**Product**
A one-litre conical (Erlenmeyer) laboratory flask with its own stopper.

**Who needs it and why**
Teaching and routine laboratories mix, warm and briefly store solutions in one vessel. They need to swirl it without spilling, see the contents, judge the volume roughly and keep dust out.

**Use**
- Holds 1000 mL, with at least 50 mL free below the closed stopper.
- Volume can be read from half full to full in 50 mL steps, true within 50 mL.
- A full flask is lifted, swirled and poured by its neck in one gloved hand.
- A 30 mm bottle brush passes the mouth.
- After a normal hand push of about 8 N, the stopper comes free with at most 500 N·mm of twist and 20 N of pull.
- If it warms by accident while closed, it relieves itself below 20 kPa. It is no pressure or vacuum vessel.
- A lost stopper can be replaced from ware made to a published standard.

**Size and mass**
- Stands within a 150 mm hot plate.
- Fits a shelf with 250 mm clear height, stopper in.
- At most 400 g empty, with stopper.
- Stays upright on a surface tilted by 10 degrees, empty or full.

**Environment**
- Water, ethanol, acetone, common acids and bleach. No hydrofluoric or hot phosphoric acid.
- Autoclave at 121 °C and dry heat at 180 °C, flask and stopper apart.
- Open flask moved from a 120 °C hot plate to a 20 °C bench without cracking.

**Business**
- 6,000 a year.
- Factory cost at most €15 a set, with tooling paid off in the first year.
- Processes and suppliers are open.

## Design

## What a litre in one hand asks for

A litre of water weighs 9.8 N and the empty set may weigh up to 4 N, so the neck carries about 14 N. That is a small load. Heat is the harder one: 180 °C in the oven, and a drop of 100 K from hot plate to bench.

For a fully chilled surface, the stress is at most E·α·ΔT/(1−ν):

- Borosilicate 3.3: 64,000 × 3.3×10⁻⁶ × 100 / 0.8 = 26 MPa.
- Soda-lime: 70,000 × 9×10⁻⁶ × 100 / 0.78 = 81 MPa.

Cost also steers the design. At 6,000 a year, every €6,000 of tooling adds €1 to each set in the first year.

## Choices weighed

| Question | Option | Result |
| --- | --- | --- |
| Wall slope from upright | 10° | A sharp-cornered litre needs 205 mm of cone; with a 30 mm neck and 27 mm knob that is 262 mm, over the shelf limit |
| | 30° | Even at the full 150 mm width, the cone down to a 40 mm neck holds only 750 mL |
| | **18°** | A litre fits in 132 mm width and 225 mm height |
| Material | Polycarbonate | Softens near 150 °C; acetone attacks it |
| | Soda-lime glass | Three times the chill stress |
| | **Borosilicate 3.3** | A third of soda-lime's chill stress; withstands the listed liquids |
| Stopper | Natural rubber bung | Hardens at 180 °C |
| | Polypropylene plug | Melts near 165 °C |
| | **Ground glass cone** | Same heat and chemical limits as the flask |
| Scale | Cut lines | A 0.2 mm groove can crack at 0.75/(1.12·√(π·0.0002)) = 27 MPa, right at the chill stress |
| | **Fired enamel** | Leaves the wall whole |

## A cone that holds a litre and stands still

The body is 132 mm across and the rim is 198 mm above the bench. The wall is 1.6 mm thick. A 22 mm heel radius leads it into a 3 mm base, with no sharp corner to collect stress or dirt.

The middle of the base is raised by 3 mm, so the flask stands on a flat ring from about 81 to 88 mm diameter. A base that sagged in the middle would rock.

The 1000 mL level lies 125 mm above the bench. Between it and the stopper's foot there are about 50 mL in the cone and 33 mL in the throat.

## The joint is vent, stop and lock

A 30 mm brush decides the mouth. Standard flask stopper size 38 (ASTM E675) narrows from 38 to 35 mm over 30 mm, so the brush passes. A size 32 cone of the same length would close to 29 mm.

The taper is 1:10 on diameter, a slope of 0.05 a side. Friction between dry ground faces is taken as 0.4, far above that slope, so the plug locks itself without a clip.

- Wall force after an 8 N push, with the stopper's 0.5 N: 8.5 / (0.05 + 0.4) = 18.9 N.
- Twist to break free: 18.9 × 0.4 × 18.25 mm = 138 N·mm.
- While it turns, only its weight wedges it: 0.5 / 0.05 = 10 N on the wall.
- Pull after the twist: 10 × (0.4 − 0.05) + 0.5 = 4 N.
- Pull without a twist: 19 × (0.4 − 0.05) + 0.5 = 7 N. Over the 35 mm foot (962 mm²), that is a relief pressure of about 7 kPa.
- The same in a plain socket, if closed over water at 60 °C and cooled to 20 °C: air and vapour inside would drop by about 27 kPa, which would pull the plug in with another 26 N. The wall force would be (8.5 + 26) / 0.45 = 77 N and the pull 77 × (0.4 − 0.05) + 0.5 = 27 N, so on rewarming it would relieve at about 28 kPa.

That would miss both limits, 20 N and 20 kPa, so a groove along the socket lets the closed flask breathe. It is 3 mm wide and 0.6 mm deep, and runs from the throat to the mouth, opposite the scale. Cooling draws in at most 27/101 of the 1.08 L inside, or 0.3 L. Even within a minute that takes only about 0.1 kPa, and a drop of water in the groove adds about 0.3 kPa; together they pull the plug in with 0.4 N. If the flask boils, a stopper that the neck doesn't grip still lifts at about 7 kPa.

The groove can't prevent that grip. A stopper put in 10 K colder than the neck is 3.3×10⁻⁶ × 10 × 36.5 = 0.0012 mm too wide once both are equally warm. Smooth cones would then press with 64,000 × 3.3×10⁻⁵ / (18.25/2.8 + 18.25/2.5) = 0.15 MPa, some 500 N over the joint's 3,440 mm². The twist would be 500 × 0.4 × 18.25 = 3,650 N·mm, and the stopper would lift only at about 500 × 0.35 / 962 = 0.18 MPa, or 180 kPa. The rough ground faces take up part of this; how much is to be tested. The flask must therefore cool to room temperature before it is closed, a condition the buyer has yet to be asked about.

The groove is in the flask, so it also vents a replacement stopper. The knob overhangs its upper end and keeps falling dust off.

Nothing but the cones may touch. An error of 0.1 mm in diameter moves the seat by 1 mm, so the plug's cone runs on to a shoulder 2.5 mm above the rim, and the knob starts 12.5 mm above it.

## A heavy neck on a thin body

The socket has to be ground, so it needs a known wall with stock on it. Blowing the whole flask in one piece leaves the neck's inside to chance. The neck is therefore tooled from heavy tube on a mandrel and fused to the blown body 140 mm above the bench. Both walls are 1.6 mm there, and the seam lies above the scale.

From 144 to 158 mm height the wall grows from 1.6 to about 3.4 mm. In the 10 mm below the socket the bore opens from 35 to about 39 mm, so the grinding tool runs out freely.

The neck is narrowest at the bottom of the socket: 39.5 mm outside, 35 mm inside, section modulus 2,320 mm³. If the flask is held level and all 14 N acted at its base, the stress would be 14 × 168 / 2,320 = 1.0 MPa.

The vent groove leaves 1.6 mm of wall there. Even a sharp crack of its depth would need 0.75/(1.12·√(π·0.0006)) = 15 MPa to run. The neck touches neither hot plate nor bench: air, at about 15 W/(m²·K), chills the surface of a 5 mm wall by at most 15 × 0.005 / 1.1 = 7% of the drop, which makes under 2 MPa. The groove is round, from a diamond rod laid along the socket.

The neck widens to 44 mm under a rounded bead 47.5 mm across, which keeps the hand from sliding off.

## A hollow stopper with a flat head

A solid stopper of this outline would weigh about 130 g and bring the set to some 420 g. Blown hollow with a 2.5 mm wall, it weighs about 50 g.

The knob is 44 mm across above a 25.5 mm waist. Its flat top lets the stopper stand upside down, with the wet plug off the bench.

## Lines that follow the volume

Thirteen lines run from 400 to 1000 mL, each at the height where the inside holds that volume. They spread from 4.5 mm apart at the bottom to about 13.6 mm at the top. Seven long lines mark the hundreds and six short ones the fifties. All lie on the straight cone, which rolls under a printing screen.

Below the top line the inside girth averages 316 mm over 122 mm of height, so 1 mm of error on the inside radius all round shifts the reading by 39 mL.

## Making 6,000 sets

| Piece | Material | Process | What it asks of the shape |
| --- | --- | --- | --- |
| Flask | Borosilicate glass 3.3 | Body blown in a turning mould; tube neck fused on; annealed; socket and vent groove ground; scale printed and fired | Fully round, large radii, like walls at the seam, bore wider below the socket |
| Stopper | Borosilicate glass 3.3 | Blown in a turning mould through a stem at its foot; stem melted off; annealed; plug ground | Even wall, rounded inside corners, sunk foot for the pip |

Turning moulds leave no seam and cost less than a set for an automatic blowing machine, which this volume would have to repay in a year. Each ground cone carries 0.3 mm of stock a side. Heavy tube for the neck is bought in; there are no other bought parts.

## Order of assembly

1. Blow the body, fuse on the neck, anneal, grind the socket and its vent groove, then print and fire the scale.
2. Blow the stopper, melt off the stem, anneal and grind the plug.
3. Wash both and check them for stress in polarised light.
4. Stand the flask up and lower the stopper until the cones meet.
5. Check for wobble, leaks at the seam and a clear vent groove; pack with a paper strip in the joint.

## Check against the brief

| Target | Verdict |
| --- | --- |
| 1000 mL, 50 mL free | Met: about 83 mL free, and still about 55 mL if the wall is 0.5 mm too thick all round |
| 50 mL steps from half full | Met: lines from 400 to 1000 mL, read by counting |
| True within 50 mL | To be tested; depends on the blown wall |
| Held by the neck when full | Met for strength: about 1 MPa, against 7 MPa allowed for borosilicate 3.3 (EN 1595); a gloved hand's grip on the short neck, with up to 1.4 N·m when pouring, is to be tested |
| Swirled without spilling | To be tested when full; the 1000 mL level lies 73 mm below the rim |
| 30 mm brush | Met: 35 mm at the narrowest |
| 500 N·mm and 20 N to open | Likely missed if a cold stopper closes a warm neck: up to about 3,650 N·mm at 10 K; open, see below. Otherwise to be tested; 138 N·mm and 4 N if friction is 0.4. The vent groove keeps the suction on the plug to about 0.4 N |
| Relief below 20 kPa | To be tested; under 1 kPa through the vent groove, about 7 kPa if boiling has to lift the stopper. One gripped by the neck may not lift; whether the groove alone then passes the steam is to be tested too, and the groove widened if it doesn't |
| Standard replacement stopper | Met: size 38 |
| 150 mm hot plate | Met: 132 mm |
| 250 mm shelf | Met: 225 mm |
| 400 g | Met as drawn: about 340 g, estimated; 0.5 mm more wall all round would use up the 60 g to spare, so the drawing must limit the wall |
| 10° tilt | Met: with the centre of gravity as high as half height, atan(44/112) = 21° |
| Listed liquids; 121 and 180 °C | Met for the flask's glass, rated to 200 °C with the pieces apart; the enamel under spilt acid is to be tested. Not shown for the stopper: sealed hot, it holds thin air against the autoclave's 205 kPa, which puts up to about 0.75 × 0.205 × (19.5/2.5)² = 9 MPa on its flat head, over the 7 MPa. The head must be thickened, or a closer sum must clear it |
| 100 K chill | To be tested; 26 MPa is the upper bound |
| €15 a set | Not costed; turning moulds, tube neck and printed scale serve it. Quotes for the tooling and for 6,000 sets are needed before release |

Trade-offs I accept:

- The vent groove passes a little vapour, and liquid if the closed flask falls over. Grease would fill it, so the joint must stay dry.
- Size 38 does not fit the NS joints of glass apparatus.
- Only friction holds the stopper, so the flask must never be lifted by it.
- The lines carry no figures; the user counts down from the top line, 1000 mL.

Still open:

- A cold stopper can seize in a warm neck. The buyer must say whether the flask may have to cool to room temperature before it is closed; if not, the stopper needs a shoulder that rests on the rim before the cones wedge, which a standard replacement would lack.
- Strong alkali can seize the joint, and bleach is alkaline: opening after storage with bleach is to be tested.
- The stopper's flat head is not yet shown to withstand the autoclave: it must be thickened or cleared by a closer sum.

design.py (build123d, millimetres) builds the pieces and their assembly, and ends with product, the parts list, where each made piece names the folder of its shop programs. Its other words: bodies: what moves as one, the first standing still; joints: a tree, each at 0 in the pose drawn; holds_by: the pair that keeps a setting, or hand, or load; loose: taken away before the rest moves; stops: copies that meet at the end of a range; order: each copy with the way it comes from, and how far; show: about six seconds of the product at work; carries: the load of its use; yearly: how many are made in a year; spec: the ratings, loads, sizes and flows of such a product.

FILE: design.py
"""Conical (Erlenmeyer) flask, 1000 mL, with a hollow ground glass stopper."""
from math import atan, cos, pi, radians, sin, tan

from build123d import *


GLASS = "borosilicate glass 3.3"

# Ground joint: standard taper flask stopper, size 38 (ASTM E675), 38 to 35 over 30
JOINT_D = 38
JOINT_LENGTH = 30
TAPER = 1 / 10  # on the diameter; it locks itself, and is the stop
LEAD_IN = 0.8  # chamfer in the mouth
VENT_D = 4  # of the diamond rod that grinds a groove along the socket, so that the closed flask breathes
VENT_DEPTH = 0.6
VENT_DIR = (-TAPER / 2, 0, 1)  # along the socket's wall, opposite the graduation
EDGE_R = 0.8  # at the bead and at the stopper's shoulder

# Flask: body
BODY_D = 132
HEIGHT = 198
CONE_ANGLE = 18
HEEL_R = 22
WALL = 1.6
BASE_WALL = 3
PUSH_UP = 3  # the base is hollow, so that the flask stands on a ring
PUSH_UP_D = 30
RING_D = 76
BASE_BLEND = 40

# Flask: neck, tooled from heavy tube, which runs out into the body under the socket
NECK_D = 44  # under the bead
NECK_BLEND = 3
RIM_D = 45.5
BEAD_H = 5
BEAD_TIP_D = 49  # where the bead's flanks would meet
BEAD_TIP_DEPTH = 3
BEAD_R = 2.5
THROAT_WALL = 3.5
THROAT_DEPTH = 10
THROAT_RUN_OUT = 24
THROAT_BLEND = 15
SEAL_Z = 140  # neck and body are fused where their walls are alike

# Graduation, in mL: white enamel, printed on the unbroken wall and fired, since a cut line would crack heated glass
MARKS = range(400, 1001, 50)
LONG_EVERY = 100
LONG_ARC = 16.5
SHORT_ARC = 11.5
LINE_W = 0.8
ENAMEL = 0.04  # so much the lines stand proud
MARKS_TURN = -93

# Stopper; heights are measured from the rim of the flask
PLUG_PROUD = 2.5
PLUG_END_R = 1.5
WAIST_D = 25.5
WAIST_Z = 7
WAIST_BLEND = 2.5
KNOB_D = 44
KNOB_Z = 12.5
KNOB_RISE = 0.5  # of its underside, from waist to edge
KNOB_TOP = 27
KNOB_R = 6.5
STOPPER_WALL = 2.5
DISH = 3  # the foot is sunk, so that the pip stays within the plug
DISH_D = 12
FOOT_RING_D = 28
PIP_D = 7  # where the blowing stem is melted off
PIP_H = 2.5
LIFT = JOINT_LENGTH + 10  # until it is well clear of the mouth

SLOPE = tan(radians(CONE_ANGLE))
FOOT_R = BODY_D / 2 - HEEL_R + HEEL_R / tan(radians(45 - CONE_ANGLE / 2))  # where cone and bench would meet
NECK_Z = HEIGHT - JOINT_LENGTH


def cone_r(z, depth=0):
    """Radius of the flask's cone at height z, so deep under its outer face."""
    return FOOT_R - SLOPE * z - depth / cos(radians(CONE_ANGLE))


def joint_r(z):
    """Radius of the ground cone, z above the rim."""
    return (JOINT_D + TAPER * z) / 2


# Half sections, as corners (r, z, radius of the corner); stock is what the cones carry before grinding
def flask_outside():
    return [
        (0, PUSH_UP, 0),
        (PUSH_UP_D / 2, PUSH_UP, BASE_BLEND),
        (RING_D / 2, 0, BASE_BLEND),
        (FOOT_R, 0, HEEL_R),
        (cone_r(NECK_Z), NECK_Z, NECK_BLEND),
        (NECK_D / 2, HEIGHT - BEAD_H, EDGE_R),
        (BEAD_TIP_D / 2, HEIGHT - BEAD_TIP_DEPTH, BEAD_R),
        (RIM_D / 2, HEIGHT, EDGE_R),
        (0, HEIGHT, 0),
    ]


def socket(stock=0):
    return [
        (joint_r(-JOINT_LENGTH) - stock, NECK_Z, 0),
        (joint_r(-LEAD_IN) - stock, HEIGHT - LEAD_IN, 0),
        (joint_r(0) + 2 * LEAD_IN - stock, HEIGHT + LEAD_IN, 0),  # the chamfer runs out past the rim
    ]


def flask_room(stock=0):
    throat, run_out = NECK_Z - THROAT_DEPTH, NECK_Z - THROAT_RUN_OUT
    return [
        (0, PUSH_UP + BASE_WALL, 0),
        (PUSH_UP_D / 2, PUSH_UP + BASE_WALL, BASE_BLEND),
        (RING_D / 2, BASE_WALL, BASE_BLEND),
        (cone_r(BASE_WALL, WALL), BASE_WALL, HEEL_R - WALL),
        (cone_r(run_out, WALL), run_out, THROAT_BLEND),
        (cone_r(throat, THROAT_WALL), throat, THROAT_BLEND),
        *socket(stock),
        (0, HEIGHT + LEAD_IN, 0),
    ]


def stopper_outside(stock=0):
    floor = DISH - JOINT_LENGTH
    return [
        (0, floor - PIP_H, 0),
        (PIP_D / 4, floor - PIP_H, PLUG_END_R),
        (PIP_D / 2, floor, STOPPER_WALL),
        (DISH_D / 2, floor, STOPPER_WALL),
        (FOOT_RING_D / 2, -JOINT_LENGTH, STOPPER_WALL),
        (joint_r(-JOINT_LENGTH) + stock, -JOINT_LENGTH, PLUG_END_R),
        (joint_r(PLUG_PROUD) + stock, PLUG_PROUD, EDGE_R),
        (WAIST_D / 2, WAIST_Z, WAIST_BLEND),
        (WAIST_D / 2, KNOB_Z, WAIST_BLEND),
        (KNOB_D / 2, KNOB_Z + KNOB_RISE, KNOB_R),
        (KNOB_D / 2, KNOB_TOP, KNOB_R),
        (0, KNOB_TOP, 0),
    ]


def stopper_room():
    t = STOPPER_WALL
    return [
        (0, t + DISH - JOINT_LENGTH, 0),
        (DISH_D / 2, t + DISH - JOINT_LENGTH, 2 * t),
        (joint_r(t - JOINT_LENGTH) - t, t - JOINT_LENGTH, t),
        (joint_r(PLUG_PROUD - t / 2) - t, PLUG_PROUD - t / 2, t),
        (WAIST_D / 2 - t, WAIST_Z - t / 2, WAIST_BLEND + t),
        (WAIST_D / 2 - t, KNOB_Z + t, WAIST_BLEND + t),
        (KNOB_D / 2 - t, KNOB_Z + KNOB_RISE + t, KNOB_R - t),
        (KNOB_D / 2 - t, KNOB_TOP - t, KNOB_R - t),
        (0, KNOB_TOP - t, 0),
    ]


def section(corners):
    """A half section, standing in the XZ plane."""
    with BuildSketch(Plane.XZ) as half:
        Polygon(*[(r, z) for r, z, _ in corners], align=None)
        for r, z, radius in corners:
            if radius:
                fillet(half.vertices().sort_by_distance((r, z, 0))[0], radius)
    return half.sketch


def levels():
    """Height of each line of the graduation: where the room holds that many mL."""
    start = 2 * HEEL_R  # a level on the straight cone
    with BuildPart() as liquid:
        revolve(section(flask_room()), Axis.Z)
        split(bisect_by=Plane.XY.offset(start), keep=Keep.BOTTOM)
    r = cone_r(start, WALL)
    radii = {ml: (r**3 - 3 * SLOPE * (1000 * ml - liquid.part.volume) / pi) ** (1 / 3) for ml in MARKS}
    return {ml: round(start + (r - radii[ml]) / SLOPE, 1) for ml in MARKS}


def line_arc(ml):
    return SHORT_ARC if ml % LONG_EVERY else LONG_ARC


def enamel(first, last):
    """Section of a printed line that covers the levels from first to last."""
    low, high = first - LINE_W / 2, last + LINE_W / 2
    return section([(cone_r(z, depth), z, 0) for z, depth in ((low, WALL / 2), (low, -ENAMEL), (high, -ENAMEL), (high, WALL / 2))])


def vent():
    """Section of the rod that grinds the vent, where it starts under the socket."""
    z = -JOINT_LENGTH - THROAT_DEPTH / 2
    with BuildSketch(Plane(origin=(VENT_D / 2 - VENT_DEPTH - joint_r(z), 0, HEIGHT + z), z_dir=VENT_DIR)) as rod:
        Circle(VENT_D / 2)
    return rod.sketch


def make_flask():
    marks = levels()
    with BuildPart() as flask:
        revolve(section(flask_outside()), Axis.Z)
        revolve(section(flask_room()), Axis.Z, mode=Mode.SUBTRACT)
        extrude(vent(), JOINT_LENGTH + THROAT_DEPTH, dir=VENT_DIR, mode=Mode.SUBTRACT)  # runs out past the rim
        # Graduation: a line for each step, and the upright that joins them
        for ml, z in marks.items():
            revolve(enamel(z, z), Axis.Z, line_arc(ml))
        extrude(enamel(min(marks.values()), max(marks.values())), LINE_W, dir=(0, -1, 0))
    return flask.part


def make_stopper():
    with BuildPart() as stopper:
        revolve(section(stopper_outside()), Axis.Z)
        revolve(section(stopper_room()), Axis.Z, mode=Mode.SUBTRACT)
    return stopper.part


if __name__ == "__main__":
    assembly = Compound(children=[
        Location((0, 0, 0), (0, 0, MARKS_TURN)) * make_flask(),  # Flask-1
        Location((0, 0, HEIGHT)) * make_stopper(),  # Stopper-1
    ])

# Handling, in N and N mm: the force on the ground cone's wall sets both the twist and the pull
TWIST = 45
FRICTION = 0.4
SEATING = 8
STOPPER_WEIGHT = 0.5
HALF_ANGLE = atan(TAPER / 2)
SEATED = (SEATING + STOPPER_WEIGHT) / (sin(HALF_ANGLE) + FRICTION * cos(HALF_ANGLE))
TWISTED = STOPPER_WEIGHT / sin(HALF_ANGLE)  # while it turns, friction holds nothing along the axis: only its weight wedges it
BREAKAWAY, TURNING = (round(wall * FRICTION * joint_r(-JOINT_LENGTH / 2)) for wall in (SEATED, TWISTED))
PULL = round(TWISTED * (FRICTION * cos(HALF_ANGLE) - sin(HALF_ANGLE)) + STOPPER_WEIGHT, 1)

CONES = ["Stopper-1", "Flask-1"]  # glass gives under a micron, so they meet line to line
BY_KNOB = {"grip": "Stopper-1", "at": [KNOB_D / 2, 0, HEIGHT + KNOB_TOP - KNOB_R], "hold": "Flask-1", "by": [CONES], "source": "worked"}
BY_NECK = {"mate": "bench", "grip": "Flask-1", "at": [0, 0, HEIGHT - JOINT_LENGTH / 2], "source": "worked"}

product = {
    "name": "Conical flask 1000 mL with ground glass stopper",
    "yearly": 6000,
    "pieces": {  # both ground cones are frosted, not clear
        "Flask": {"folder": "flask", "material": GLASS, "finish": "clear"},
        "Stopper": {"folder": "stopper", "material": GLASS, "finish": "clear"},
    },
    "bodies": {"flask": ["Flask-1"], "stopper": ["Stopper-1"]},
    "joints": [{"name": "stopper", "type": "turn-slide", "on": "flask", "moves": "stopper", "at": [0, 0, HEIGHT], "axis": [0, 0, 1],
                "range": [0, LIFT], "loose": True, "holds_by": CONES}],  # it turns all round, and comes right out
    "stops": [{"joint": "stopper.slide", "at": 0, "between": CONES}],
    "order": [{"put": ["Flask-1"]}, {"put": ["Stopper-1"], "from": [0, 0, 1], "travel": LIFT}],
    "carries": [{"on": ["Flask-1"], "newtons": 10}],  # a litre of water, as one load on the empty flask
    "show": [
        {"move": {"stopper.turn": TWIST}, "seconds": 1},
        {"move": {"stopper.slide": LIFT}, "seconds": 2},
        {"move": {"stopper.slide": 0}, "seconds": 2},
        {"move": {"stopper.turn": 0}, "seconds": 1},
    ],
    "spec": {
        "size": [BODY_D, BODY_D, HEIGHT + KNOB_TOP],
        "grams": 340,
        "mates": [],
        "wetted": ["Flask-1", "Stopper-1"],
        "meets": ["water", "ethanol", "acetone", "acid", "bleach", "autoclave"],  # no hydrofluoric or hot phosphoric acid
        "range_c": [-20, 200],  # heated and autoclaved with the stopper out
        "acts": [
            # The pull is what is left after the twist; the cones really let go within a micron
            {"act": "twist stopper free", "joint": "stopper.turn", "from": 0, "to": TWIST, **BY_KNOB,
             "curve": [[0, 0], [1, BREAKAWAY], [5, TURNING], [TWIST, TURNING]]},
            {"act": "ground joint open", "joint": "stopper.slide", "from": 0, "to": LIFT, **BY_KNOB,
             "curve": [[0, 0], [0.05, PULL], [0.3, STOPPER_WEIGHT], [LIFT, STOPPER_WEIGHT]]},
            {"act": "ground joint close", "joint": "stopper.slide", "from": LIFT, "to": 0, **BY_KNOB,
             "curve": [[LIFT, -STOPPER_WEIGHT], [0.3, -STOPPER_WEIGHT], [0, SEATING]]},
            {"act": "lift", "from": 0, "to": 100, **BY_NECK, "by": [],
             "curve": [[0, 0], [1, 3.3], [100, 3.3]]},
            # Free in the hand, not on the bench: the force in N that holds it up, against degrees of orbit
            {"act": "swirl, full", "from": 0, "to": 360, **BY_NECK, "by": ["weight and sloshing of the liquid"],
             "curve": [[0, 13], [90, 14], [360, 14]]},
            # Torque in N mm about the grip, against degrees of tilt; a litre runs out from 65 to 108, while the weight falls from 12.7 to 2.9 N
            {"act": "pour, stopper out", "from": 0, "to": 120, **BY_NECK, "by": ["weight of the glass and of the liquid that is left"],
             "curve": [[0, 0], [20, 550], [45, 1140], [65, 1440], [75, 1220], [90, 740], [108, 330], [120, 300]]},
        ],
    },
}
